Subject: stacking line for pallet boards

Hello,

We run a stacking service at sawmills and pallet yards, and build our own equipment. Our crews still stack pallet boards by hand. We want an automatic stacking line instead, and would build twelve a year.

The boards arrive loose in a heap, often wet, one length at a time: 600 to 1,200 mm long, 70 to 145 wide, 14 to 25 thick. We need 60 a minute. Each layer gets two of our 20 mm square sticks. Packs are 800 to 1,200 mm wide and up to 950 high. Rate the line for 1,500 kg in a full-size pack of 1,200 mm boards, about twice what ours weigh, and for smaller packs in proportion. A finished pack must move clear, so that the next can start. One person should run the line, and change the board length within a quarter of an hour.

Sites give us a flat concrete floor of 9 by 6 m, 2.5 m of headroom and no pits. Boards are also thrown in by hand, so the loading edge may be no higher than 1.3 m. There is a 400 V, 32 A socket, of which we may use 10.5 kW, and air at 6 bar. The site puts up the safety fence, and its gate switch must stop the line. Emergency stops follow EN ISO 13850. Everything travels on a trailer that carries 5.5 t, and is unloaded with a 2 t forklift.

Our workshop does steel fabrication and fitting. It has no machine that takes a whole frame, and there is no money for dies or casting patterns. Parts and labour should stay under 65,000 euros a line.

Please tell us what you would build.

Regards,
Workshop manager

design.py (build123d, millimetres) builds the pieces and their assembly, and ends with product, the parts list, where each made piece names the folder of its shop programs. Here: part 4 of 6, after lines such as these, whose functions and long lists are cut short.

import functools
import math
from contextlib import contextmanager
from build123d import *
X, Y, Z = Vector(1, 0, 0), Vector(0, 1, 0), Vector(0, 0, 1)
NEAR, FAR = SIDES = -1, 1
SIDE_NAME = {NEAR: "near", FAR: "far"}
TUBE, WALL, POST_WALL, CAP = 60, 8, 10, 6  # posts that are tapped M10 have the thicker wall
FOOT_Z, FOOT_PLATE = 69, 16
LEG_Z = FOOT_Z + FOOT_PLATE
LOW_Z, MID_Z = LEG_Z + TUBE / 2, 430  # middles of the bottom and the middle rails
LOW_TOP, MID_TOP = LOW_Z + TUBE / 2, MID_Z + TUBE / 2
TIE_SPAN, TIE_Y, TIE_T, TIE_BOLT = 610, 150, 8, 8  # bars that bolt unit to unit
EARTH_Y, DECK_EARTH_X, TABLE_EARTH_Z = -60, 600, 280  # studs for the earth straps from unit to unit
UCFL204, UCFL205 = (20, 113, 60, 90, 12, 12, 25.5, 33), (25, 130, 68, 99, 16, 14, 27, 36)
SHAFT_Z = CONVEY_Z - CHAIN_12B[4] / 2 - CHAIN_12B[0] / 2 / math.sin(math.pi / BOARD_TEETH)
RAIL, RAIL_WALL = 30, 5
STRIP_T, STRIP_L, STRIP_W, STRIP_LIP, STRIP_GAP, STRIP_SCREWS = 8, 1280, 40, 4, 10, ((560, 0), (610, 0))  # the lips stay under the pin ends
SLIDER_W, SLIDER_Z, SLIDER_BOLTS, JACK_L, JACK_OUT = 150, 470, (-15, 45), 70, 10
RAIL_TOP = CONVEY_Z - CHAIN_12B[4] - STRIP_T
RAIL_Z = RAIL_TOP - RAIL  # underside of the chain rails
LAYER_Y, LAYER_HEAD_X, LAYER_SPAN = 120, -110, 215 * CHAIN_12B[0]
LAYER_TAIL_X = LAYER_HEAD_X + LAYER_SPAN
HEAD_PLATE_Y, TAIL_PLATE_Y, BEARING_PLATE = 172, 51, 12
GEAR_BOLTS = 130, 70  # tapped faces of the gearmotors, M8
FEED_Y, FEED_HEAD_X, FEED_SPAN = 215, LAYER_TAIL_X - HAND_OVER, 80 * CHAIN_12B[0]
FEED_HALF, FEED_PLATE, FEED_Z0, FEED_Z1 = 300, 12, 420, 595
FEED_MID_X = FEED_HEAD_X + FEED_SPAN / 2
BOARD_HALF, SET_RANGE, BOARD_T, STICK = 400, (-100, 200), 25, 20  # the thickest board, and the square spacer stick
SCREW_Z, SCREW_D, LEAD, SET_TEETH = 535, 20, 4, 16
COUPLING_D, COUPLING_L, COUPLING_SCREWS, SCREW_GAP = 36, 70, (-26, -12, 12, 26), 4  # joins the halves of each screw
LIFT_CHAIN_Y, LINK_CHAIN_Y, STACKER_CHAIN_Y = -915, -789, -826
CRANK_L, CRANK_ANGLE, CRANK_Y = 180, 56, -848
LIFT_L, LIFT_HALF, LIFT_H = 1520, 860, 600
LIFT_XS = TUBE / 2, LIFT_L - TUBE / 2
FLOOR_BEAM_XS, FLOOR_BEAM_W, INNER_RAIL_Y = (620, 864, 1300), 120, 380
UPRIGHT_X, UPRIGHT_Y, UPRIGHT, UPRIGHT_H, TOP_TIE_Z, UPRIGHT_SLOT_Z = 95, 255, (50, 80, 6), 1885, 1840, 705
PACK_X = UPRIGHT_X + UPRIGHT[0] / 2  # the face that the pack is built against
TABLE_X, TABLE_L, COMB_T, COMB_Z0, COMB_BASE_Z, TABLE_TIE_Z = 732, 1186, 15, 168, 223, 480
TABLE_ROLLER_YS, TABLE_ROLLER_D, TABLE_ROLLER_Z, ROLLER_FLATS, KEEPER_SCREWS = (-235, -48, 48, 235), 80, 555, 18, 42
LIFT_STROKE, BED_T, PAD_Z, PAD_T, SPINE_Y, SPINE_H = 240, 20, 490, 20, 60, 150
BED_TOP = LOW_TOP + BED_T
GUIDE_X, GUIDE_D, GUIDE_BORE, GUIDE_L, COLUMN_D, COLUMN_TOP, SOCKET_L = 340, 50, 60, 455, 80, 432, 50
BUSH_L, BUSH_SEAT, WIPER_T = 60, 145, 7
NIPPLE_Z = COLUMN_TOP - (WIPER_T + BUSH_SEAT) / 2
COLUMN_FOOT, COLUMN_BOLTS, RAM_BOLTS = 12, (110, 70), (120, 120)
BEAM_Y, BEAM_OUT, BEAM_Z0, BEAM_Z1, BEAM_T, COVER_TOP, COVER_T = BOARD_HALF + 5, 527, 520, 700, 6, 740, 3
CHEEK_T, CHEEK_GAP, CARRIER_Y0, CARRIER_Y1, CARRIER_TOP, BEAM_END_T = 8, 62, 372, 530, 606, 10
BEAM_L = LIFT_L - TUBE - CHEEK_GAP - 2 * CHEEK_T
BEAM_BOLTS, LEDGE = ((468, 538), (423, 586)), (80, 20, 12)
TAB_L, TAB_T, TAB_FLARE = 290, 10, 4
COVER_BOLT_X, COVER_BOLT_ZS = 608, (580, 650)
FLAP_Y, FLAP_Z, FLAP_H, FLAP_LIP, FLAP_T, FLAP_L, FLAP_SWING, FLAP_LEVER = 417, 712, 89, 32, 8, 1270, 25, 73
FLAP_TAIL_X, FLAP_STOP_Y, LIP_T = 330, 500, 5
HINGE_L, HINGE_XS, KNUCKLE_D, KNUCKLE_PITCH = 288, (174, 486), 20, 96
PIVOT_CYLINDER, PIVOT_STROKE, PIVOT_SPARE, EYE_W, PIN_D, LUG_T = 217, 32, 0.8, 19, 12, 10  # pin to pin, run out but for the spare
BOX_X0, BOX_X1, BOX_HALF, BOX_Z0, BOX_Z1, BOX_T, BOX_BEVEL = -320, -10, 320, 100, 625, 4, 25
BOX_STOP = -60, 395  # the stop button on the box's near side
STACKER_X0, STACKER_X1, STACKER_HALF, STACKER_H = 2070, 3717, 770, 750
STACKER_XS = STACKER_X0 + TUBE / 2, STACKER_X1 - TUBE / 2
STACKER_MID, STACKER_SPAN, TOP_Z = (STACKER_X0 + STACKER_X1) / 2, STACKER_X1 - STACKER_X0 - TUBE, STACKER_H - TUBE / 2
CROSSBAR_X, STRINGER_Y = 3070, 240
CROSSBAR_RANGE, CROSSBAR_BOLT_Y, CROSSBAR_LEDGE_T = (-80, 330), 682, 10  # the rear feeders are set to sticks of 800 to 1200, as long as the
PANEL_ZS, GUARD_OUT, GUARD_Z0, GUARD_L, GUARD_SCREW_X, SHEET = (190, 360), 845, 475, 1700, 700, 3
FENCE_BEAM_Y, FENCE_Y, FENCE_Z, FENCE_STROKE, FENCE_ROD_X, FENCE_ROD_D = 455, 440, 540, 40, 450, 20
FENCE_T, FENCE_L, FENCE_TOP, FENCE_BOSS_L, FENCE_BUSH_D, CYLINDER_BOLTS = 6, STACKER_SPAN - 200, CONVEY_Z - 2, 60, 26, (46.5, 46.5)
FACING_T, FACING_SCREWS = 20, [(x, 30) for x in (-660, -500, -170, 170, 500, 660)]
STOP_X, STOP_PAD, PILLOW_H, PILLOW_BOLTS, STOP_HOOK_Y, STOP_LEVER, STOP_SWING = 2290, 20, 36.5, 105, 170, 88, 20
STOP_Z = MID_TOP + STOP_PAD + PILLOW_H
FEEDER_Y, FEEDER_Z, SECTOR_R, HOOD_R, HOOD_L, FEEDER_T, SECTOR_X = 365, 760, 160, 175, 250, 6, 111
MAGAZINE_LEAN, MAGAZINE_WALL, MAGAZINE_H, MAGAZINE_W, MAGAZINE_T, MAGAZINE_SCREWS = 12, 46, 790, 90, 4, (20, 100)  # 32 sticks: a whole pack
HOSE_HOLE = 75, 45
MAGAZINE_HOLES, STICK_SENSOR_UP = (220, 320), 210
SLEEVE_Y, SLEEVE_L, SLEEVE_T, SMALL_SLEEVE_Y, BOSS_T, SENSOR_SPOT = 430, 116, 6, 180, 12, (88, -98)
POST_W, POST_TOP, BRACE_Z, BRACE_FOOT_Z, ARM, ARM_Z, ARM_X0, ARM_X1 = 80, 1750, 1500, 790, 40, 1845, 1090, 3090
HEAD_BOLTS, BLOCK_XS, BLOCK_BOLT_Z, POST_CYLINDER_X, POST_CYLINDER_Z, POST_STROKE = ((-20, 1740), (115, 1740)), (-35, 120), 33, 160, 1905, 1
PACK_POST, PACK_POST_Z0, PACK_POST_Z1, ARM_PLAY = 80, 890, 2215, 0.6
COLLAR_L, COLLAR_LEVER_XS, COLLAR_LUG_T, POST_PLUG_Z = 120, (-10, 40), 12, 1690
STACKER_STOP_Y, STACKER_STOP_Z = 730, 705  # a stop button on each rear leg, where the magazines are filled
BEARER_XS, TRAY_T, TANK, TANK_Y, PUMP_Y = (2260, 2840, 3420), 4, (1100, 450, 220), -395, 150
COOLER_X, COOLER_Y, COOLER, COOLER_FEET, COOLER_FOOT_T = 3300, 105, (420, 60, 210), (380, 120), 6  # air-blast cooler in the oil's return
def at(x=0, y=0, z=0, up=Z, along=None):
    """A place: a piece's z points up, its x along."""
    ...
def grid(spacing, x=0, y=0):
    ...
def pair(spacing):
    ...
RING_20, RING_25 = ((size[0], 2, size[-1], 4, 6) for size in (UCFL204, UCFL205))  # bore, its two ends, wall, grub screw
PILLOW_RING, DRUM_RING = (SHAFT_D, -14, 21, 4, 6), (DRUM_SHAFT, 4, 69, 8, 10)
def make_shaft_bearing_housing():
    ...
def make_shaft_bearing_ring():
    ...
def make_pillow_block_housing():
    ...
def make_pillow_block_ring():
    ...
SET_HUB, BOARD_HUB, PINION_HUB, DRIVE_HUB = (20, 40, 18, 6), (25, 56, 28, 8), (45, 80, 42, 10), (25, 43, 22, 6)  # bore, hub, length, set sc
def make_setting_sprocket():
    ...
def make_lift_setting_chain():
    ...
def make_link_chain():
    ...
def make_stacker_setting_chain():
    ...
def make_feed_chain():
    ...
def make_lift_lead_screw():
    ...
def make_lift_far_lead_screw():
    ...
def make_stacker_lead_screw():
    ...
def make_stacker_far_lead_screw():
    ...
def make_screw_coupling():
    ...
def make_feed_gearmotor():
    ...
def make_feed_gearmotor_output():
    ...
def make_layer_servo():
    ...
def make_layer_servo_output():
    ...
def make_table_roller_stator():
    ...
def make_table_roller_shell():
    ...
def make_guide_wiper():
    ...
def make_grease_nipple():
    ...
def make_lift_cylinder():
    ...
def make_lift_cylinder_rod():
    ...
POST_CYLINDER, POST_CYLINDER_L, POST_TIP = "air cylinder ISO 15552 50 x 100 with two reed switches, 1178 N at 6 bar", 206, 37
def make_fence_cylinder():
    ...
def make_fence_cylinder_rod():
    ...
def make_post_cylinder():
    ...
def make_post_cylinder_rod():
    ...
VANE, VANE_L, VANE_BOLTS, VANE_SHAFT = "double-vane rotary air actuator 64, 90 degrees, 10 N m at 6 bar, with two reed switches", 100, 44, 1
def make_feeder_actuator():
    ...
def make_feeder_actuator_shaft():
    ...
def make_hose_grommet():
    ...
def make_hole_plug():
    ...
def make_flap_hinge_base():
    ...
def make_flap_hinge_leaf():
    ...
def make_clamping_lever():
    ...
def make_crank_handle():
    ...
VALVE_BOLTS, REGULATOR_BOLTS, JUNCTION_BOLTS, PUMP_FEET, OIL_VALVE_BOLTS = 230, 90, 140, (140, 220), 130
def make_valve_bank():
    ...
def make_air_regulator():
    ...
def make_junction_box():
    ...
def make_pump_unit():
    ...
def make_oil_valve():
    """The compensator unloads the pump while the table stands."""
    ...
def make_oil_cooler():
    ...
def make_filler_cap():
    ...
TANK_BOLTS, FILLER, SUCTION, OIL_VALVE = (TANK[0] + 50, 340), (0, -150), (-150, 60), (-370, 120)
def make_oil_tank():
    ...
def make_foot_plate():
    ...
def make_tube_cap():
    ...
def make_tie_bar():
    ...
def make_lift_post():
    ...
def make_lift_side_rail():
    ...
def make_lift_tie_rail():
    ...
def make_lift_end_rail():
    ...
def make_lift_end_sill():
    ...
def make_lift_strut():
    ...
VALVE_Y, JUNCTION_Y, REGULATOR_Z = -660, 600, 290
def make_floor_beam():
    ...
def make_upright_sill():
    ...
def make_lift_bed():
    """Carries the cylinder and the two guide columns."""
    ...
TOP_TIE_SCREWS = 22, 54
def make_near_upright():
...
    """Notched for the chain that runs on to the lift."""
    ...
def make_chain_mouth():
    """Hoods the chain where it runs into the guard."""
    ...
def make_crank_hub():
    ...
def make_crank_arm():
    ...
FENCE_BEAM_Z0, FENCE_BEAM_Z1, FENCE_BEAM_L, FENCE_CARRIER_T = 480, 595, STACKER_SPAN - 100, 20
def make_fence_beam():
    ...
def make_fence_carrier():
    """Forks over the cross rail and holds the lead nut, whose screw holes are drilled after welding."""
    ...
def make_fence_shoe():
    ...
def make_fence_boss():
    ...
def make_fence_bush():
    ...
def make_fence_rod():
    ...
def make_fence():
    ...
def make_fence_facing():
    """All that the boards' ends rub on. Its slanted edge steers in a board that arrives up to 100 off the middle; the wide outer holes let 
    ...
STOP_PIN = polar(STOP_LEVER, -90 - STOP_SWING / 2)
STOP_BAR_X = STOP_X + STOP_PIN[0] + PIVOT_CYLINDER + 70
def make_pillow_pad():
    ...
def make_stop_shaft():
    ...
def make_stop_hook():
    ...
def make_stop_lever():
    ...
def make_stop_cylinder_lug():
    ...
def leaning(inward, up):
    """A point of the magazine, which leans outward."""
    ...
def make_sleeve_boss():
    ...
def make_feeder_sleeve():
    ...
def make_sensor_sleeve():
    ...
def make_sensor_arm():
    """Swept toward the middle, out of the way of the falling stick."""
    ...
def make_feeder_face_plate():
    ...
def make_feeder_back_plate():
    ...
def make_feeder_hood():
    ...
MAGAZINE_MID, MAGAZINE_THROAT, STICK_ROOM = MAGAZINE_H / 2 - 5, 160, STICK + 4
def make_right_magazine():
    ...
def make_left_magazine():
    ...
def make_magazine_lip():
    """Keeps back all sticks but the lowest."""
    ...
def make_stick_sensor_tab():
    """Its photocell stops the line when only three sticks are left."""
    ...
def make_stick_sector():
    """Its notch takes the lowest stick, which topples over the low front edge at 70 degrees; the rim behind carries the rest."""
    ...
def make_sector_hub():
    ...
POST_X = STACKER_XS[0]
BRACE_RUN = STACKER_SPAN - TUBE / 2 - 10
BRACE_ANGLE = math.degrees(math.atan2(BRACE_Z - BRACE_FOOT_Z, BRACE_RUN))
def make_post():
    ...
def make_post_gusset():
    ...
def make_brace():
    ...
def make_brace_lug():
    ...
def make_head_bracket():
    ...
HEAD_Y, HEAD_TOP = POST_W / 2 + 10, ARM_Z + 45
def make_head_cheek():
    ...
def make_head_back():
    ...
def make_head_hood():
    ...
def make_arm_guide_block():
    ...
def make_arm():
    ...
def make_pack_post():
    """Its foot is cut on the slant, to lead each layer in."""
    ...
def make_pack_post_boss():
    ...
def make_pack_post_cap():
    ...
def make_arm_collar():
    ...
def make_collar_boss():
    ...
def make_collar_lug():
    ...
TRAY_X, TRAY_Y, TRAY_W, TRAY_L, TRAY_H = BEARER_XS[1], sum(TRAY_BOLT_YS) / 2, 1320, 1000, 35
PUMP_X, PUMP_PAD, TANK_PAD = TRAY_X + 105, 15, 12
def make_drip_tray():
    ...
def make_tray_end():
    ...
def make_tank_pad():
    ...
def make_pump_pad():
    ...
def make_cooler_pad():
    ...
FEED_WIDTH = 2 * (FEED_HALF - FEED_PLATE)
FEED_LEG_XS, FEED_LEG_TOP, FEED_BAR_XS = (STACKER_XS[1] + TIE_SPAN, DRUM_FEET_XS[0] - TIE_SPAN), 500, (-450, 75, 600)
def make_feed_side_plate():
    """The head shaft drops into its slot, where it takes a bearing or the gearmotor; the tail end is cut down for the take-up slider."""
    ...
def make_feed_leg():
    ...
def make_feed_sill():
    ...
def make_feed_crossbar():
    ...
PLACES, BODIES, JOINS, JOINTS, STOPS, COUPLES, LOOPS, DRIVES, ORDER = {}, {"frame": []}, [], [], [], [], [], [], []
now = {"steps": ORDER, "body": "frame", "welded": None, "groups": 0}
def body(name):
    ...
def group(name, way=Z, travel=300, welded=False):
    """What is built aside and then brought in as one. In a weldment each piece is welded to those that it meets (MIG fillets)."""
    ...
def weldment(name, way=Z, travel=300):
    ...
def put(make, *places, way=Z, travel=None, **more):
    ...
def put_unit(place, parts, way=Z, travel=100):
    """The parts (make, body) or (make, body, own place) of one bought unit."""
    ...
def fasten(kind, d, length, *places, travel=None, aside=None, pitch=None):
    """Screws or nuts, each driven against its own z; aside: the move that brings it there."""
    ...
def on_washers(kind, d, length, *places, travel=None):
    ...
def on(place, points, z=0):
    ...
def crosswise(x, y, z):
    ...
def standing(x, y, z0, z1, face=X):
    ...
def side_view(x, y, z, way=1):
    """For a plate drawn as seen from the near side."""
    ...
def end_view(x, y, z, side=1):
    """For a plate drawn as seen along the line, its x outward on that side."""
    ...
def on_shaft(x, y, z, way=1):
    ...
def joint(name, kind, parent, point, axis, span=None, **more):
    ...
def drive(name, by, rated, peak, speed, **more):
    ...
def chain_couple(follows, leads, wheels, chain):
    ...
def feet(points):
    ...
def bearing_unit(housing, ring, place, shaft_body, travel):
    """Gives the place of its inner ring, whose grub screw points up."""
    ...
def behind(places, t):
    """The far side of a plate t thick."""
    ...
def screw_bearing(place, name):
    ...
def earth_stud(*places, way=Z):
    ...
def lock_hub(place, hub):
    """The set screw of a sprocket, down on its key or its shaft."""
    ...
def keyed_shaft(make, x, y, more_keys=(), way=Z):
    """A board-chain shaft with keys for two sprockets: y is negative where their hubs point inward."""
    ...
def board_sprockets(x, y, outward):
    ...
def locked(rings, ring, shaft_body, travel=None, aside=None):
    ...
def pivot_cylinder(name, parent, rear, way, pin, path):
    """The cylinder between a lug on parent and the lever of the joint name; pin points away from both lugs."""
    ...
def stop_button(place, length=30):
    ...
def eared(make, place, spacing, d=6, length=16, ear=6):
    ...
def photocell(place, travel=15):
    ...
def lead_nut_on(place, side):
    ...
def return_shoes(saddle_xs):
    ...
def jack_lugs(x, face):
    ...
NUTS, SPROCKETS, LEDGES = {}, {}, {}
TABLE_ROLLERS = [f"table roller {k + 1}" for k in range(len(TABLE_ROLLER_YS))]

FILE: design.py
def lay_out_lift_frame():
    y_rail, x_mid = LIFT_HALF - TUBE / 2, LIFT_L / 2
    corners = [(x, s * y_rail) for x in LIFT_XS for s in SIDES]
    with weldment("lift frame"):
        put(make_lift_side_rail, at(x_mid, -y_rail, LOW_Z))
        put(make_floor_beam, *(crosswise(x, 0, LOW_Z) for x in FLOOR_BEAM_XS))
        put(make_lift_tie_rail, at(x_mid, y_rail, LOW_Z))
        put(make_lift_post, *(standing(x, y, LEG_Z, LIFT_H - CAP, -Y) for x, y in corners))
        put(make_foot_plate, *(at(x, y, FOOT_Z + FOOT_PLATE / 2) for x, y in corners), way=-Z)
        put(make_lift_end_rail, crosswise(LIFT_XS[0], 0, LOW_Z), travel=600)
        put(make_lift_end_sill, crosswise(LIFT_XS[1], 0, LOW_Z), travel=600)
        earth_stud(at(LIFT_XS[1], EARTH_Y, LOW_TOP), at(DECK_EARTH_X, y_rail, LOW_TOP))
        put(make_upright_sill, crosswise(1.5 * TUBE, 0, LOW_Z))
        put(make_lift_bed, at(TABLE_X, 0, LOW_TOP + BED_T / 2))
        struts = [(x_mid, s * y_rail) for s in SIDES] + [(x, s * INNER_RAIL_Y) for x in FLOOR_BEAM_XS[::2] for s in SIDES]
        put(make_lift_strut, *(standing(x, y, LOW_TOP, MID_Z - TUBE / 2) for x, y in struts))
        put(make_regulator_plate, side_view(x_mid, LIFT_HALF - TUBE - 4, REGULATOR_Z), way=-Y)
        put(make_lift_end_rail, *(crosswise(x, 0, MID_Z) for x in LIFT_XS), travel=250)
        put(make_lift_side_rail, *(at(x_mid, s * y, MID_Z) for y in (y_rail, INNER_RAIL_Y) for s in SIDES), travel=250)
        put(make_tube_cap, *(at(x, y, LIFT_H - CAP / 2) for x, y in corners))
        put(make_rail_saddle, *(end_view(x, 0, MID_Z) for x in SADDLE_XS[:2]))
        put(make_head_plate, *(side_view(LAYER_HEAD_X, s * HEAD_PLATE_Y, SHAFT_Z) for s in SIDES), way=-X)
        put(make_box_lug, *(side_view(0, s * (BOX_HALF - BOX_T - 4), LOW_Z) for s in SIDES), way=-X)
        put(make_upright_spacer, *(end_view(TUBE + 5, s * (UPRIGHT_Y - 12), MID_Z) for s in SIDES))
        for s, make in zip(SIDES, (make_near_upright, make_far_upright)):
            put(make, standing(UPRIGHT_X, s * UPRIGHT_Y, LOW_TOP, UPRIGHT_H - CAP, -X), travel=500)
            put(make_upright_cap, at(UPRIGHT_X, s * UPRIGHT_Y, UPRIGHT_H - CAP / 2))
            put(make_upright_finger, side_view(PACK_X - UPRIGHT[0], s * (UPRIGHT_Y + 0.5), UPRIGHT_SLOT_Z - 20), way=-X)
        put(make_layer_end_plate, end_view(PACK_X - 4, 0, END_PLATE_Z), way=X)
    feet(corners)
    return_shoes(SADDLE_XS[:2])
    with weldment("top tie", Z, 120):
        put(make_top_tie, crosswise(UPRIGHT_X, 0, TOP_TIE_Z))
        for s in SIDES:
            put(make_top_tie_flange, side_view(UPRIGHT_X, s * (TOP_TIE_L / 2 - 4), TOP_TIE_Z), way=Y * s)
    fasten("Cap screw", 6, 16, *(at(x, s * (TOP_TIE_L / 2 - 8), z, -Y * s) for s in SIDES for x, z in grid(TOP_TIE_SCREWS, UPRIGHT_X, TOP_TIE_Z)))
    for s in SIDES:
        photocell(at(PACK_X - 8, s * END_SENSOR_Y, END_SENSOR_Z, -X))
    eared(make_valve_bank, crosswise(FLOOR_BEAM_XS[0], VALVE_Y, LOW_TOP), VALVE_BOLTS)
    eared(make_junction_box, crosswise(FLOOR_BEAM_XS[2], JUNCTION_Y, LOW_TOP), JUNCTION_BOLTS)
    eared(make_air_regulator, side_view(x_mid, LIFT_HALF - TUBE - 8, REGULATOR_Z), REGULATOR_BOLTS)


def lay_out_table():
    bed = at(TABLE_X, 0, BED_TOP)
    ram = put_unit(bed, [(make_lift_cylinder, "frame"), (make_lift_cylinder_rod, "lift")], Z, 450)
    fasten("Bolt", 12, 35, *on(bed, grid(RAM_BOLTS), 20))
    for s in SIDES:
        x = TABLE_X + s * GUIDE_X
        with group("guide"):
            with weldment("guide column"):
                put(make_guide_column_foot, at(x, 0, BED_TOP + COLUMN_FOOT / 2))
                column = put(make_guide_column, at(x, 0, BED_TOP + COLUMN_FOOT))
            for make, z in ((make_guide_bush, COLUMN_TOP - BUSH_SEAT + BUSH_L), (make_guide_bush, COLUMN_TOP - WIPER_T), (make_guide_wiper, COLUMN_TOP)):
                JOINS.append([put(make, at(x, 0, z), travel=BUSH_SEAT + 20), column, "press"])
            put(make_grease_nipple, at(x, -COLUMN_D / 2, NIPPLE_Z, -Y), way=-Y)
        fasten("Bolt", 10, 30, *on(at(x, 0, BED_TOP), grid(COLUMN_BOLTS), COLUMN_FOOT))
    with body("lift"):
        put(make_guide_rod, *(at(TABLE_X + s * GUIDE_X, 0, PAD_Z) for s in SIDES))
        with weldment("table", Z, 500):
            put(make_table_spine, side_view(TABLE_X, -SPINE_Y - 6, PAD_Z + PAD_T - SPINE_H / 2))
            put(make_table_pad, *(at(TABLE_X + k * GUIDE_X, 0, PAD_Z + PAD_T / 2) for k in (-1, 0, 1)))
            put(make_guide_socket, *(at(TABLE_X + s * GUIDE_X, 0, PAD_Z - SOCKET_L / 2, -Z) for s in SIDES), way=-Z)
            put(make_table_spine, side_view(TABLE_X, SPINE_Y + 6, PAD_Z + PAD_T - SPINE_H / 2), way=Y)
            for s in SIDES:
                put(make_table_comb, end_view(TABLE_X + s * (TABLE_L + COMB_T) / 2, 0, TABLE_ROLLER_Z), way=X * s)
            put(make_table_tie, *(at(TABLE_X, s * TABLE_ROLLER_YS[-1], TABLE_TIE_Z) for s in SIDES), travel=150)
            earth_stud(at(TABLE_X + TABLE_L / 2 + COMB_T, EARTH_Y, TABLE_EARTH_Z, X), way=X)
        fasten("Bolt", 16, 40, *(at(TABLE_X + k * GUIDE_X, 0, PAD_Z + PAD_T) for k in (-1, 0, 1)))
        joint("lift", "slide", "frame", (TABLE_X, 0, PAD_Z), Z, (0, LIFT_STROKE))
        drive("lift", ram, 25000, 30000, 100, brake=True)
        for name, y in zip(TABLE_ROLLERS, TABLE_ROLLER_YS):
            place = at(TABLE_X, y, TABLE_ROLLER_Z)
            drive(name, put_unit(place, [(make_table_roller_stator, "lift"), (make_table_roller_shell, name)]), 18, 36, 320)
            for end in on(place, pair(TABLE_L + COMB_T), ROLLER_FLATS / 2 + 2):
                keeper = end * Rot(0, 0, 90)
                put(make_roller_keeper, keeper)
                fasten("Cap screw", 6, 16, *on(keeper, pair(KEEPER_SCREWS), 2))
            joint(name, "hinge", "lift", place.position, -X)


def lay_out_beam(s):
    beam, flap, x_mid = f"{SIDE_NAME[s]} beam", f"{SIDE_NAME[s]} flap", LIFT_L / 2
    axis = at(x_mid, s * FLAP_Y, FLAP_Z, Z, X * s)
    lug_x = x_mid + (EYE_W + 1 + LUG_T) / 2
    rear = (x_mid, s * (FLAP_Y + FLAP_LEVER), FLAP_Z - PIVOT_CYLINDER)
    with body(beam), group("side beam", Z, 500):
        with weldment("beam"):
            channel = put(make_side_beam, at(x_mid, s * BEAM_Y, BEAM_Z0, Z, X * s))
            for e in SIDES:
                put(make_beam_end_plate, end_view(x_mid + e * (BEAM_L - BEAM_END_T) / 2, s * BEAM_Y, BEAM_Z0, s), way=X * e)
            put(make_beam_cover_bar, *(side_view(x_mid + e * COVER_BOLT_X, s * (BEAM_OUT - 5), (BEAM_Z0 + BEAM_Z1) / 2) for e in SIDES), way=Y * s)
            put(make_flap_cylinder_lug, end_view(lug_x, *rear[1:], s), way=-Z)
            put(make_beam_tab, side_view(x_mid + BEAM_L / 2, s * (BEAM_Y + TAB_T), CARRIER_TOP + 27) * Rot(0, s * TAB_FLARE, 0) * Pos(0, 0, s * TAB_T / 2), way=X)
        leaves = []
        for place in on(axis, [(e * x, 0) for e in SIDES for x in HINGE_XS]):
            base, leaf = put_unit(place, [(make_flap_hinge_base, beam), (make_flap_hinge_leaf, flap)])
            JOINS.append([base, channel, "weld"])
            leaves.append(leaf)
        with body(flap), weldment("flap", Z, 150):
            blade = put(make_flap, axis * Rot(90, 0, 0))
            put(make_flap_lip, axis * Pos(0, -FLAP_T / 2, FLAP_H - LIP_T / 2), way=-Y * s)
            put(make_flap_lever, end_view(lug_x, s * FLAP_Y, FLAP_Z, s), way=Y * s)
            tails = put(make_flap_tail, *(end_view(x_mid + e * FLAP_TAIL_X, s * FLAP_Y, FLAP_Z, s) for e in SIDES), way=Y * s)
        JOINS.extend([blade, leaf, "weld"] for leaf in leaves)
        for tail, stop in zip(tails, put(make_flap_stop, *(at(x_mid + e * FLAP_TAIL_X, s * FLAP_STOP_Y, BEAM_Z1 + 5) for e in SIDES))):
            JOINS.append([stop, channel, "weld"])
            STOPS.append({"joint": flap, "at": 0, "between": [tail, stop]})
        joint(flap, "hinge", beam, axis.position, -X * s, (0, FLAP_SWING))
        drive(flap, pivot_cylinder(flap, beam, rear, Z, -X, Y * s), 40, 55, 90)
        for e, x in zip(SIDES, LIFT_XS):
            with group("carrier", X * e, 120):
                with weldment("carrier"):
                    put(make_carrier_shoe, at(x, s * (CARRIER_Y0 + CARRIER_Y1) / 2, MID_TOP + 5))
                    put(make_carrier_nut_plate, side_view(x, s * (BEAM_Y - 2.5), SCREW_Z))
                    for u in SIDES:
                        put(make_carrier_outer_cheek if u == e else make_carrier_inner_cheek, end_view(x + u * (CHEEK_GAP + CHEEK_T) / 2, s * BEAM_Y, SCREW_Z, s), way=X * u)
                    put(make_carrier_cap, at(x, s * (CARRIER_Y0 + 34), CARRIER_TOP - CAP / 2))
                    put(make_carrier_ledge, end_view(x_mid + e * (BEAM_L - LEDGE[2]) / 2, s * (BEAM_Y + LEDGE[0] / 2), BEAM_Z0 - LEDGE[1] / 2), way=-X * e)
                NUTS[beam, x] = lead_nut_on(at(x, s * (BEAM_Y + 5), SCREW_Z, Y * s, Z), s)
            fasten("Cap screw", 8, 20, *(at(x_mid + e * (BEAM_L / 2 - BEAM_END_T), s * y, z, -X * e) for y, z in BEAM_BOLTS))
    joint(beam, "slide", "frame", (x_mid, s * BEAM_Y, MID_TOP), Y * s, SET_RANGE)


def cover_bolts(s, grip, length):
    fasten("Bolt", 10, length, *(at(LIFT_L / 2 - e * COVER_BOLT_X, s * (BEAM_OUT + grip), z, Y * s) for e in SIDES for z in COVER_BOLT_ZS))


def setting_sprocket(name, x, y, hub_way, way, travel):
    place = at(x, y, SCREW_Z, Y * hub_way, -X * hub_way)
    SPROCKETS[name, y] = put(make_setting_sprocket, place, way=way, travel=travel)
    return place


def lead_screws(near, far, x, y=0):
    """Each half is screwed through its own nut from its own side; the sleeve joins them once both beams stand alike."""
    place, axis = on_shaft(x, y, SCREW_Z), [x, 0, SCREW_Z]
    halves = {NEAR: put(near, place, way=-Y, lead=LEAD, at=axis)}
    sleeve = at(x, y, SCREW_Z, Y, -X)
    put(make_screw_coupling, sleeve, way=Y, travel=COUPLING_L / 2 + 5)
    halves[FAR] = put(far, place, way=Y, lead=-LEAD, at=axis)
    fasten("Set screw", 8, 8, *(sleeve * at(0, SCREW_D / 2 + 8, z, Y) for z in COUPLING_SCREWS))
    return halves


def lay_out_lift_screws():
    for x, name in zip(LIFT_XS, ("lift front screw", "lift rear screw")):
        rings = [screw_bearing(at(x, y, SCREW_Z, -Y, Z), name) for y in (-LIFT_HALF, LIFT_HALF - TUBE)]
        with body(name):
            hubs = [setting_sprocket(name, x, LINK_CHAIN_Y, 1, Z, 120)] if x > TUBE else []
            NUTS[name] = lead_screws(make_lift_lead_screw, make_lift_far_lead_screw, x)
            hubs.append(setting_sprocket(name, x, LIFT_CHAIN_Y, 1, -Y, 40))
            for place in hubs:
                lock_hub(place, SET_HUB)
        locked(rings, RING_20, name)
        joint(name, "hinge", "frame", (x, 0, SCREW_Z), Y)
    chain = put(make_lift_setting_chain, side_view(LIFT_XS[0], LIFT_CHAIN_Y, SCREW_Z), way="threaded")
    chain_couple("lift front screw", "lift rear screw", [SPROCKETS[name, LIFT_CHAIN_Y] for name in ("lift front screw", "lift rear screw")], chain)
    for s in SIDES:
        beam = f"{SIDE_NAME[s]} beam"
        COUPLES.append({"follows": beam, "drive": "lift rear screw", "ratio": LEAD / 360, "between": [NUTS[beam, LIFT_XS[1]], NUTS["lift rear screw"][s]], "unit": True})


def lay_out_stacker_frame():
    y_rail = STACKER_HALF - TUBE / 2
    corners = [(x, s * y_rail) for x in STACKER_XS for s in SIDES]
    with weldment("stacker frame"):
        put(make_stacker_side_rail, at(STACKER_MID, -y_rail, LOW_Z))
        put(make_tray_bearer, *(crosswise(x, 0, LOW_Z) for x in BEARER_XS))
        put(make_stacker_side_rail, at(STACKER_MID, y_rail, LOW_Z))
        put(make_stacker_leg, *(standing(x, y, LEG_Z, STACKER_H - CAP, -Y * math.copysign(1, y)) for x, y in corners))
        put(make_foot_plate, *(at(x, y, FOOT_Z + FOOT_PLATE / 2) for x, y in corners), way=-Z)
        put(make_stacker_sill, *(crosswise(x, 0, LOW_Z) for x in STACKER_XS), travel=700)
        put(make_stacker_cross_rail, *(crosswise(x, 0, MID_Z) for x in STACKER_XS), travel=400)
        put(make_stacker_side_rail, *(at(STACKER_MID, s * y, MID_Z) for y in (y_rail, STRINGER_Y) for s in SIDES), travel=400)
        put(make_stop_cylinder_bar, crosswise(STOP_BAR_X, 0, MID_Z))
        put(make_stop_cylinder_lug, side_view(STOP_BAR_X - 70, (EYE_W + 1 + LUG_T) / 2, STOP_Z + STOP_PIN[1]))
        put(make_pillow_pad, *(at(STOP_X, s * STRINGER_Y, MID_TOP + STOP_PAD / 2) for s in SIDES))
        put(make_rail_saddle, *(end_view(x, 0, MID_Z) for x in SADDLE_XS[2:]))
        put(make_tail_plate, *(side_view(LAYER_TAIL_X, s * TAIL_PLATE_Y, SHAFT_Z) for s in SIDES), way=X)
        jack_lugs(LAYER_TAIL_X, TAIL_FACE)
        put(make_tube_cap, *(at(x, y, STACKER_H - CAP / 2) for x, y in corners))
        put(make_stacker_top_rail, *(at(STACKER_MID, s * y_rail, TOP_Z) for s in SIDES))
        put(make_stacker_cross_rail, *(crosswise(x, 0, TOP_Z) for x in STACKER_XS))
        for s in SIDES:
            LEDGES[s] = put(make_crossbar_ledge, at(CROSSBAR_X + sum(CROSSBAR_RANGE) / 2, s * CROSSBAR_BOLT_Y, STACKER_H - TUBE - CROSSBAR_LEDGE_T / 2, Z, X * s), way=-Y * s)
        put(make_stop_button_plate, *(end_view(STACKER_X1 + 4, s * STACKER_STOP_Y, STACKER_STOP_Z) for s in SIDES), way=X)
        post = put(make_post, standing(POST_X, 0, STACKER_H, POST_TOP, -X))
        for s in SIDES:
            put(make_post_gusset, end_view(POST_X, s * POST_W / 2, STACKER_H, s), way=Y * s)
            put(make_head_bracket, side_view(POST_X, s * (POST_W / 2 + 5), POST_TOP), way=Y * s)
        put(make_brace_lug, end_view(STACKER_XS[1] - 5, 0, BRACE_FOOT_Z))
        put(make_brace, at(POST_X + TUBE / 2 + BRACE_RUN / 2, 0, (BRACE_Z + BRACE_FOOT_Z) / 2) * Rot(0, BRACE_ANGLE, 0), way=Y)
        earth_stud(*(at(x, EARTH_Y, LOW_TOP) for x in STACKER_XS))
    feet(corners)
    return_shoes(SADDLE_XS[2:])
    eared(make_junction_box, crosswise(BEARER_XS[0], JUNCTION_Y, LOW_TOP), JUNCTION_BOLTS)
    JOINS.append([put(make_hole_plug, at(STACKER_X0, 0, POST_PLUG_Z, -X), way=-X), post, "snap"])
    for s in SIDES:
        stop_button(end_view(STACKER_X1 + 8, s * STACKER_STOP_Y, STACKER_STOP_Z))


TANK_Z = LOW_TOP + TRAY_T + TANK_PAD
OIL_VALVE_PLACE = at(TRAY_X + OIL_VALVE[0], TANK_Y + TANK[1] / 2, TANK_Z + OIL_VALVE[1], Y, Z)
COOLER_PLACE = crosswise(COOLER_X, COOLER_Y, TANK_Z)


def lay_out_hydraulics():
    floor = LOW_TOP + TRAY_T
    tank, pump = at(TRAY_X, TANK_Y, TANK_Z), at(PUMP_X, PUMP_Y, floor + PUMP_PAD)
    with group("hydraulic unit", -Y, 1150):
        with weldment("tray"):
            put(make_drip_tray, crosswise(TRAY_X, TRAY_Y, LOW_TOP))
            for s in SIDES:
                put(make_tray_end, side_view(TRAY_X, TRAY_Y + s * (TRAY_L + TRAY_T) / 2, LOW_TOP), way=Y * s)
            put(make_tank_pad, *(crosswise(TRAY_X + s * TANK_BOLTS[0] / 2, TANK_Y, floor + TANK_PAD / 2) for s in SIDES))
            put(make_pump_pad, pump * Pos(0, 0, -PUMP_PAD / 2))
            put(make_cooler_pad, *(at(COOLER_X, COOLER_Y + s * COOLER_FEET[0] / 2, floor + TANK_PAD / 2) for s in SIDES))
        put(make_oil_tank, tank)
        fasten("Bolt", 10, 16, *on(tank, grid(TANK_BOLTS), 6))
        eared(make_oil_valve, OIL_VALVE_PLACE, OIL_VALVE_BOLTS)
        put(make_pump_unit, pump)
        fasten("Bolt", 10, 25, *on(pump, grid(PUMP_FEET), 12))
        put(make_oil_cooler, COOLER_PLACE)
        fasten("Bolt", 8, 16, *on(COOLER_PLACE, grid(COOLER_FEET), COOLER_FOOT_T))
    fasten("Bolt", 8, 12, *(at(x, y, floor) for x in BEARER_XS[::2] for y in TRAY_BOLT_YS))
    put(make_filler_cap, tank * Pos(*FILLER, TANK[2]))


def lay_out_stops():
    axis = side_view(STOP_X, 0, STOP_Z)
    with group("stop shaft", Z, 400):
        with body("stops"), weldment("rock shaft"):
            put(make_stop_shaft, axis)
            put(make_stop_lever, axis * Pos(0, 0, -(EYE_W + 1 + LUG_T) / 2) * Rot(0, 0, -90 - STOP_SWING / 2), way=Y, travel=300)
            for s in SIDES:
                put(make_stop_hook, side_view(STOP_X, s * STOP_HOOK_Y, STOP_Z), way=Y * s, travel=120)
        locked([bearing_unit(make_pillow_block_housing, make_pillow_block_ring, side_view(STOP_X, s * STRINGER_Y, STOP_Z, -s), "stops", 50) for s in SIDES], PILLOW_RING, "stops")
    fasten("Bolt", 10, 30, *(at(STOP_X + e * PILLOW_BOLTS / 2, s * STRINGER_Y, STOP_Z - PILLOW_H + 15) for e in SIDES for s in SIDES))
    joint("stops", "hinge", "frame", axis.position, -Y, (0, STOP_SWING))
    drive("stops", pivot_cylinder("stops", "frame", (STOP_BAR_X - 70, 0, STOP_Z + STOP_PIN[1]), -X, -Y, [-Y * 60, Z * 45, X * 55]), 50, 65, 40)


def lay_out_fence(s):
    beam, fence = f"{SIDE_NAME[s]} fence beam", f"{SIDE_NAME[s]} fence"
    web, rods = FENCE_BEAM_Y + BEAM_T, [STACKER_MID + e * FENCE_ROD_X for e in SIDES]
    with body(beam), group("fence", Z, 36):
        with weldment("fence beam"):
            put(make_fence_beam, at(STACKER_MID, s * FENCE_BEAM_Y, FENCE_Z, Z, X * s))
            bosses = put(make_fence_boss, *(at(x, s * web, FENCE_Z, Y * s) for x in rods), way=Y * s)
            put(make_fence_carrier, *(side_view(x, s * (FENCE_BEAM_Y - FENCE_CARRIER_T / 2), SCREW_Z, -e) for e, x in zip(SIDES, STACKER_XS)), way=-Y * s)
            put(make_fence_shoe, *(at(x, s * (FENCE_BEAM_Y - FENCE_CARRIER_T / 2), MID_TOP + 5) for x in STACKER_XS), way=-Z, travel=60)
        JOINS.extend([bush, boss, "press"] for bush, boss in zip(put(make_fence_bush, *(at(x, s * web, FENCE_Z, Y * s) for x in rods), way=Y * s), bosses))
        for x in STACKER_XS:
            NUTS[beam, x] = lead_nut_on(at(x, s * FENCE_BEAM_Y, SCREW_Z, Y * s, Z), s)
        face = at(STACKER_MID, s * web, FENCE_Z, -Y * s)
        drive(fence, put_unit(face, [(make_fence_cylinder, beam), (make_fence_cylinder_rod, fence)], Y * s), 820, 1178, 150)
        fasten("Cap screw", 8, 20, *on(face, grid(CYLINDER_BOLTS), BEAM_T))
        with body(fence):
            put(make_fence_rod, *(at(x, s * (FENCE_Y + FENCE_T), FENCE_Z, -Y * s) for x in rods), way=-Y * s)
            put(make_fence, at(STACKER_MID, s * FENCE_Y, FENCE_Z, Z, X * s), way=-Y * s, travel=100)
            fasten("Bolt", 10, 20, *(at(x, s * FENCE_Y, FENCE_Z, -Y * s) for x in (*rods, STACKER_MID)))
            put(make_fence_facing, at(STACKER_MID, s * FENCE_Y, FENCE_TOP + FACING_T / 2, Z * s, X))
            on_washers("Cap screw", 6, 30, *(at(STACKER_MID + x, s * (FENCE_Y + y), FENCE_TOP + FACING_T) for x, y in FACING_SCREWS))
    joint(beam, "slide", "frame", (STACKER_MID, s * FENCE_BEAM_Y, MID_TOP), Y * s, SET_RANGE)
    joint(fence, "slide", beam, (STACKER_MID, s * FENCE_Y, FENCE_Z), -Y * s, (0, FENCE_STROKE))


def lay_out_stacker_screws():
    for x, name, shift in zip(STACKER_XS, ("crank", "stacker rear screw"), (0, 45)):
        rings = [screw_bearing(at(x, s * (STACKER_HALF - TUBE), SCREW_Z, -Y * s, Z), name) for s in SIDES]
        with body(name):
            NUTS[name] = lead_screws(make_stacker_lead_screw, make_stacker_far_lead_screw, x, shift)
            for y, hub_way in ((LINK_CHAIN_Y, -1), (STACKER_CHAIN_Y, 1))[shift > 0:]:
                lock_hub(setting_sprocket(name, x, y, hub_way, -Y, 120), SET_HUB)
        locked(rings, RING_20, name)
    joint("crank", "hinge", "frame", (STACKER_XS[0], 0, SCREW_Z), Y, [travel * 360 / LEAD for travel in SET_RANGE])
    joint("stacker rear screw", "hinge", "frame", (STACKER_XS[1], 0, SCREW_Z), Y)
    chain = put(make_stacker_setting_chain, side_view(STACKER_XS[0], STACKER_CHAIN_Y, SCREW_Z), way="threaded")
    chain_couple("stacker rear screw", "crank", [SPROCKETS[name, STACKER_CHAIN_Y] for name in ("stacker rear screw", "crank")], chain)
    for s in SIDES:
        beam = f"{SIDE_NAME[s]} fence beam"
        COUPLES.append({"follows": beam, "drive": "crank", "ratio": LEAD / 360, "between": [NUTS[beam, STACKER_XS[0]], NUTS["crank"][s]], "unit": True})

def sleeve(make, bar_x, y, e, way=Z):
    put(make, at(bar_x, y, STACKER_H, Z, -Y * e), way=way)
    put(make_sleeve_boss, end_view(bar_x - e * (TUBE / 2 + 1 + SLEEVE_T + BOSS_T / 2), y, TOP_Z), way=-X * e)


def clamp_sleeve(bar_x, y, e):
    fasten("Bolt", 10, 25, at(bar_x - e * (TUBE / 2 + 25), y, TOP_Z, -X * e))


def stick_sensor(s):
    """On the lip of a rear magazine."""
    (out, up), (u, v) = leaning(MAGAZINE_WALL + STICK_ROOM + 8, STICK_SENSOR_UP), leaning(1, 0)
    return at(CROSSBAR_X - TUBE / 2 - SLEEVE_T - FEEDER_T - MAGAZINE_T - 25 - 18, s * (FEEDER_Y + out), FEEDER_Z + up, Vector(0, s * u, v))


def lay_out_feeder(bar_x, e, s):
    """e: the way from the crossbar along the sticks."""
    name = f"{SIDE_NAME[s]} {'front' if e > 0 else 'rear'} feeder"
    x0, y = bar_x + e * (TUBE / 2 + SLEEVE_T + FEEDER_T), s * FEEDER_Y
    up, inward = (Vector(0, s * u, v) for u, v in (leaning(0, 1), leaning(1, 0)))
    corner = Vector(x0, y, FEEDER_Z) + inward * MAGAZINE_WALL
    back = at(x0 + e * HOOD_L, y, FEEDER_Z, -X * e, -Y * e)
    with group("stick feeder", Z, 120):
        with weldment("feeder housing"):
            put(make_feeder_face_plate, end_view(x0 - e * FEEDER_T / 2, y, FEEDER_Z, s))
            put(make_feeder_hood, end_view(x0 + e * HOOD_L / 2, y, FEEDER_Z, s))
            put(make_feeder_back_plate, end_view(x0 + e * (HOOD_L + FEEDER_T / 2), y, FEEDER_Z, s), way=X * e)
            sleeve(make_feeder_sleeve, bar_x, s * SLEEVE_Y, e, -X * e)
        put(make_hose_grommet, end_view(x0 + e * (HOOD_L + FEEDER_T / 2), y + s * HOSE_HOLE[0], FEEDER_Z + HOSE_HOLE[1]), way=X * e)
        with group("sector and actuator", -Z, 250):
            drive(name, put_unit(back, [(make_feeder_actuator, now["body"]), (make_feeder_actuator_shaft, name)]), 7, 10, 180)
            with body(name):
                hub = end_view(x0 + e * (SECTOR_X + 4), y, FEEDER_Z, e)
                with weldment("sector", -X * e, 50):
                    put(make_stick_sector, end_view(x0 + e * SECTOR_X, y, FEEDER_Z, s))
                    put(make_sector_hub, hub, way=X * e)
                fasten("Set screw", 6, 10, hub * at(0, -15, 12, -Y))
        fasten("Cap screw", 6, 16, *on(back * Rot(180, 0, 0), pair(VANE_BOLTS), FEEDER_T))
        with weldment("magazine", up, 220):
            put(make_right_magazine if e != s else make_left_magazine, at(*(corner + up * MAGAZINE_MID), inward, up))
            put(make_magazine_lip, at(*(corner + up * (MAGAZINE_THROAT + MAGAZINE_H - 5) / 2 + inward * (STICK_ROOM + MAGAZINE_T / 2) + X * e * (MAGAZINE_T + 12.5)), inward, up), way=X * e)
            if e < 0:
                put(make_stick_sensor_tab, stick_sensor(s) * Pos(0, 0, -4), way=X * e)
        bolts = [at(*(corner + up * high + inward * (60 - MAGAZINE_WALL) - X * e * FEEDER_T), -X * e) for high in MAGAZINE_SCREWS]
        fasten("Bolt", 6, 20, *bolts)
        fasten("Nut", 6, 0, *behind(bolts, FEEDER_T + MAGAZINE_T))
    clamp_sleeve(bar_x, s * SLEEVE_Y, e)
    if e < 0:
        photocell(stick_sensor(s))
    joint(name, "hinge", now["body"], (x0 + e * SECTOR_X, y, FEEDER_Z), X * s, (0, 90))


def lay_out_feeders():
    for s in SIDES:
        lay_out_feeder(POST_X, 1, s)
    name, under = "rear crossbar", STACKER_H - TUBE - CROSSBAR_LEDGE_T
    with body(name):
        bar = put(make_feeder_crossbar, crosswise(CROSSBAR_X, 0, TOP_Z))
        bolts = on_washers("Bolt", 10, 20, *(at(CROSSBAR_X, s * CROSSBAR_BOLT_Y, under, -Z) for s in SIDES))
        joint(name, "slide", "frame", (CROSSBAR_X, 0, TOP_Z), X, CROSSBAR_RANGE, holds_by=[bar, LEDGES[NEAR]])
        STOPS.extend({"joint": name, "at": end, "between": [bolts[0], LEDGES[NEAR]]} for end in CROSSBAR_RANGE)
        for s in SIDES:
            lay_out_feeder(CROSSBAR_X, -1, s)


LAYER_SENSORS = (POST_X, 1, NEAR), (POST_X, 1, FAR), (STACKER_XS[1], -1, FAR)  # two see the layer lie at the stops; the third counts the boards in


def layer_sensor_spot(bar_x, e, s):
    return bar_x + e * (TUBE / 2 + SLEEVE_T + SENSOR_SPOT[0]), s * (SMALL_SLEEVE_Y + SENSOR_SPOT[1]), TOP_Z + 5


def lay_out_layer_sensors():
    for bar_x, e, s in LAYER_SENSORS:
        with weldment("sensor holder", Z, 100):
            sleeve(make_sensor_sleeve, bar_x, s * SMALL_SLEEVE_Y, e)
            put(make_sensor_arm, at(bar_x + e * (TUBE / 2 + SLEEVE_T), s * SMALL_SLEEVE_Y, TOP_Z, Z * e * s, X * e), way=X * e)
        clamp_sleeve(bar_x, s * SMALL_SLEEVE_Y, e)
        photocell(at(*layer_sensor_spot(bar_x, e, s)), 250)


def lay_out_arm():
    rear = POST_X + POST_CYLINDER_X
    tip = rear + POST_CYLINDER_L + POST_TIP
    with group("head", Z, 100):
        with weldment("head"):
            put(make_head_back, end_view(rear - 5, 0, POST_CYLINDER_Z))
            for s in SIDES:
                put(make_head_cheek, side_view(POST_X, s * (HEAD_Y + 4), ARM_Z), way=Y * s)
            put(make_head_hood, at(POST_X + 50, 0, HEAD_TOP))
        drive("pack post", put_unit(at(rear + POST_CYLINDER_L, 0, POST_CYLINDER_Z, X), [(make_post_cylinder, "frame"), (make_post_cylinder_rod, "pack post")], X), 820, 1178, 150)
        fasten("Cap screw", 8, 20, *on(at(rear - 10, 0, POST_CYLINDER_Z, -X), grid(CYLINDER_BOLTS)))
        put(make_arm_guide_block, *(end_view(POST_X + x, 0, ARM_Z) for x in BLOCK_XS), way=-Z, travel=180)
        through = [(POST_X + x, ARM_Z + u * BLOCK_BOLT_Z) for x in BLOCK_XS for u in SIDES]
        fasten("Bolt", 8, 130, *(at(x, -HEAD_Y - 8, z, -Y) for x, z in through))
        fasten("Nut", 8, 0, *(at(x, HEAD_Y + 8, z, Y) for x, z in through))
    fasten("Bolt", 8, 16, *(at(POST_X + x, s * (HEAD_Y + 8), z, Y * s) for x, z in HEAD_BOLTS for s in SIDES))
    with body("pack post"):
        put(make_arm, at((ARM_X0 + ARM_X1) / 2, 0, ARM_Z), way=X, travel=1500)
        collar, nut = tip + COLLAR_L / 2, 8
        fasten("Thin nut", 16, 0, at(tip, 0, POST_CYLINDER_Z, X), pitch=1.5)
        with weldment("collar", X, 620):
            put(make_arm_collar, at(collar, 1, ARM_Z))
            put(make_collar_boss, side_view(collar, 1 + (ARM + 10 + BOSS_T) / 2, ARM_Z), way=Y)
            put(make_collar_lug, end_view(tip + nut + COLLAR_LUG_T / 2, 0, POST_CYLINDER_Z))
        fasten("Thin nut", 16, 0, at(tip + nut + COLLAR_LUG_T, 0, POST_CYLINDER_Z, X), pitch=1.5)
        put(make_clamping_lever, *(at(collar + x, ARM / 2, ARM_Z, Y, handle) for x, handle in zip(COLLAR_LEVER_XS, (-X, X))), way=Y, travel=25)
        x, y = ARM_X0 + PACK_POST / 2, -ARM_PLAY / 2
        with weldment("pack post", -X, 100):
            put(make_pack_post, standing(x, y, PACK_POST_Z0, PACK_POST_Z1, -X))
            put(make_pack_post_cap, at(x, y, PACK_POST_Z1 + SHEET / 2))
            put(make_pack_post_boss, side_view(x, y - (PACK_POST + BOSS_T) / 2, ARM_Z), way=-Y)
        fasten("Cap screw", 10, 35, at(x, -ARM / 2 - 35, ARM_Z, -Y))
    joint("pack post", "slide", "frame", (POST_X, 0, ARM_Z), X, (0, POST_STROKE))


@contextmanager
def tied_unit(name, x):
    """The next unit is pushed in under two bars that stand out from the sill at x, and is bolted to them."""
    put(make_tie_bar, *(at(x + TIE_SPAN / 2, s * TIE_Y, LOW_TOP + TIE_T / 2) for s in SIDES))
    fasten("Bolt", TIE_BOLT, 16, *(at(x, s * TIE_Y, LOW_TOP + TIE_T) for s in SIDES))
    with group(name, X, 600):
        yield
    fasten("Bolt", TIE_BOLT, 16, *(at(x + TIE_SPAN, s * TIE_Y, LOW_TOP + TIE_T) for s in SIDES), aside=-X * 300)


def wear_strips(x, y):
    places = [at(x, s * y, RAIL_TOP + STRIP_T / 2) for s in SIDES]
    put(make_wear_strip, *places, way=[Z * (STRIP_LIP + 1), X * 200, Z * 10])
    for place in places:
        fasten("Sunk screw", 5, 16, *on(place, STRIP_SCREWS, STRIP_T / 2))


def shaft_bearing(x, y, name):
    place = on_shaft(x, y, SHAFT_Z, math.copysign(1, y))
    ring = bearing_unit(make_shaft_bearing_housing, make_shaft_bearing_ring, place, name, 45)
    on_washers("Bolt", 12, 30, *on(place, pair(UCFL205[3]), UCFL205[5]), travel=60)
    return ring


def take_ups(x, face, name):
    """A slider with its bearing on each side; the jack screws tension the chains, and the bolts then clamp the sliders."""
    for s in SIDES:
        put(make_take_up_slider, side_view(x, s * (face + BEARING_PLATE / 2), SHAFT_Z), way=Y * s, travel=60)
        on_washers("Bolt", 12, 25, *(at(x + u, s * (face + BEARING_PLATE), SLIDER_Z, Y * s) for u in SLIDER_BOLTS))
        fasten("Cap screw", 10, JACK_L, at(x - SLIDER_W / 2 - JACK_L, s * (face + JACK_OUT), SLIDER_Z, -X))
    return [shaft_bearing(x, s * (face + BEARING_PLATE), name) for s in SIDES]


def hollow_drive(case, output, x, y, t, name):
    face = on_shaft(x, y, SHAFT_Z)
    parts = put_unit(face, [(case, "frame"), (output, name)], Y, 130)
    fasten("Cap screw", 8, 25, *on(face * Rot(180, 0, 0), grid(GEAR_BOLTS), t))
    return parts


def board_chains(make, x, y, head, tail, heads, tails):
    for *wheels, chain in zip(tails, heads, put(make, *(side_view(x, s * y, SHAFT_Z) for s in SIDES), way="threaded")):
        chain_couple(tail, head, wheels, chain)


def lay_out_layer_shafts():
    """Gives the sprockets of the head and of the tail."""
    put(make_layer_rail, *(at(LAYER_RAIL_MID, s * LAYER_Y, RAIL_Z + RAIL / 2) for s in SIDES), way=X, travel=3900)
    fasten("Cap screw", 6, 16, *(at(x, s * LAYER_Y, RAIL_Z + RAIL_WALL) for x in SADDLE_XS for s in SIDES), travel=45)
    for x in STRIP_XS:
        wear_strips(LAYER_RAIL_MID + x, LAYER_Y)
    with body("layer transfer"), group("head shaft", Z, 120):
        keyed_shaft(make_layer_head_shaft, LAYER_HEAD_X, -LAYER_Y, [HEAD_FACE + 40])
        heads = board_sprockets(LAYER_HEAD_X, LAYER_Y, -1)
    locked([shaft_bearing(LAYER_HEAD_X, -HEAD_FACE, "layer transfer")], RING_25, "layer transfer")
    drive("layer transfer", hollow_drive(make_layer_servo, make_layer_servo_output, LAYER_HEAD_X, HEAD_FACE, BEARING_PLATE, "layer transfer"), 68, 190, 900)
    rings = take_ups(LAYER_TAIL_X, TAIL_FACE, "layer tail")
    with body("layer tail"):
        keyed_shaft(make_layer_tail_shaft, LAYER_TAIL_X, LAYER_Y, way=-Y)
        locked(rings, RING_25, "layer tail")
        tails = board_sprockets(LAYER_TAIL_X, LAYER_Y, 1)
    joint("layer transfer", "hinge", "frame", (LAYER_HEAD_X, 0, SHAFT_Z), -Y)
    joint("layer tail", "hinge", "frame", (LAYER_TAIL_X, 0, SHAFT_Z), -Y)
    return heads, tails


def lay_out_covers():
    chain = put(make_link_chain, side_view(LIFT_XS[1], LINK_CHAIN_Y, SCREW_Z), way="threaded")
    chain_couple("lift rear screw", "crank", [SPROCKETS[name, LINK_CHAIN_Y] for name in ("lift rear screw", "crank")], chain)
    with weldment("box", -X, 350):
        put(make_box_hood, at(BOX_X0, 0, BOX_Z0, Z, -Y))
        for s, make in zip(SIDES, (make_box_near_side, make_box_far_side)):
            put(make, side_view(BOX_X0, s * (BOX_HALF - BOX_T / 2), BOX_Z0), way=Y * s)
    fasten("Cap screw", 6, 12, *(place for s in SIDES for place in (at(BOX_SCREW_X, s * HEAD_PLATE_Y, BOX_Z1), at(BOX_SCREW_X, s * BOX_HALF, LOW_Z + 5, Y * s))))
    stop_button(side_view(BOX_STOP[0], -BOX_HALF, BOX_STOP[1]))
    for s, make in zip(SIDES, (make_near_chain_guard, make_far_chain_guard)):
        edge = at(STACKER_MID, s * STACKER_HALF, STACKER_H, Z, X * s)
        with weldment("chain guard", Y * s, 140):
            put(make, edge)
            for e in SIDES:
                put(make_guard_chain_end if s == e == NEAR else make_guard_end, end_view(STACKER_MID + e * (GUARD_L + SHEET) / 2, s * STACKER_HALF, STACKER_H, s), way=X * e)
            if s == NEAR:
                put(make_chain_mouth, at(STACKER_MID - GUARD_L / 2 - SHEET - 22.5, -STACKER_HALF, SCREW_Z, Z, -X), way=-X)
        fasten("Cap screw", 6, 12, *on(edge, [(x, -TUBE / 2) for x in (-GUARD_SCREW_X, 0, GUARD_SCREW_X)], SHEET))
        put(make_stacker_panel, side_view(STACKER_MID, s * (STACKER_HALF + SHEET / 2), LOW_TOP), way=Y * s, travel=100)
        fasten("Cap screw", 6, 12, *(at(x, s * (STACKER_HALF + SHEET), z, Y * s) for x in STACKER_XS for z in PANEL_ZS))
    with body("crank"):
        hub = side_view(STACKER_XS[0], CRANK_Y, SCREW_Z) * Rot(0, 0, -CRANK_ANGLE)
        with weldment("crank", -Y, 50):
            put(make_crank_hub, hub)
            put(make_crank_arm, hub * Pos(0, 0, 35), way=-Y)
        fasten("Set screw", 8, 10, hub * at(0, SCREW_D / 2 + 10, 12, Y))
        put(make_crank_handle, hub * Pos(CRANK_L, 0, 40), way=-Y, travel=20)
    with body("near beam"):
        put(make_beam_cover, at(LIFT_L / 2, -BEAM_OUT, BEAM_Z0, Z, -X), way=-Y)
        cover_bolts(NEAR, COVER_T, 16)


def lay_out_feed():
    legs = [(x, s * (FEED_WIDTH - TUBE) / 2) for x in FEED_LEG_XS for s in SIDES]
    tail_x = FEED_HEAD_X + FEED_SPAN
    with tied_unit("feed conveyor", STACKER_XS[1]):
        with weldment("feed frame"):
            put(make_feed_side_plate, side_view(FEED_MID_X, FEED_PLATE / 2 - FEED_HALF, SHAFT_Z))
            put(make_feed_crossbar, *(crosswise(FEED_MID_X + x, 0, RAIL_Z - 25) for x in FEED_BAR_XS))
            put(make_feed_side_plate, side_view(FEED_MID_X, FEED_HALF - FEED_PLATE / 2, SHAFT_Z), way=Y)
            put(make_feed_leg, *(standing(x, y, LEG_Z, FEED_LEG_TOP) for x, y in legs), way=-Z)
            put(make_feed_sill, *(crosswise(x, 0, LOW_Z) for x in FEED_LEG_XS), way=-Z)
            put(make_foot_plate, *(at(x, y, FOOT_Z + FOOT_PLATE / 2) for x, y in legs), way=-Z)
            put(make_tube_cap, *(at(x, y, FEED_LEG_TOP + CAP / 2) for x, y in legs))
            put(make_feed_rail, *(at(FEED_MID_X, s * FEED_Y, RAIL_Z + RAIL / 2) for s in SIDES))
            jack_lugs(tail_x, FEED_HALF)
            earth_stud(*(at(x, EARTH_Y, LOW_TOP) for x in FEED_LEG_XS))
        feet(legs)
        wear_strips(FEED_MID_X, FEED_Y)
        with body("feed tail"), group("feed tail shaft", Z, 120):
            keyed_shaft(make_feed_tail_shaft, tail_x, -FEED_Y)
            tails = board_sprockets(tail_x, FEED_Y, -1)
        locked(take_ups(tail_x, FEED_HALF, "feed tail"), RING_25, "feed tail")
    with body("feed"), group("feed head shaft", Z, 120):
        keyed_shaft(make_feed_head_shaft, FEED_HEAD_X, -FEED_Y, [FEED_HALF + 40])
        heads = board_sprockets(FEED_HEAD_X, FEED_Y, -1)
    locked([shaft_bearing(FEED_HEAD_X, -FEED_HALF, "feed")], RING_25, "feed")
    drive("feed", hollow_drive(make_feed_gearmotor, make_feed_gearmotor_output, FEED_HEAD_X, FEED_HALF, FEED_PLATE, "feed"), 69, 120, 448)
    board_chains(make_feed_chain, FEED_HEAD_X, FEED_Y, "feed", "feed tail", heads, tails)
    joint("feed", "hinge", "frame", (FEED_HEAD_X, 0, SHAFT_Z), -Y)
    joint("feed tail", "hinge", "frame", (tail_x, 0, SHAFT_Z), -Y)
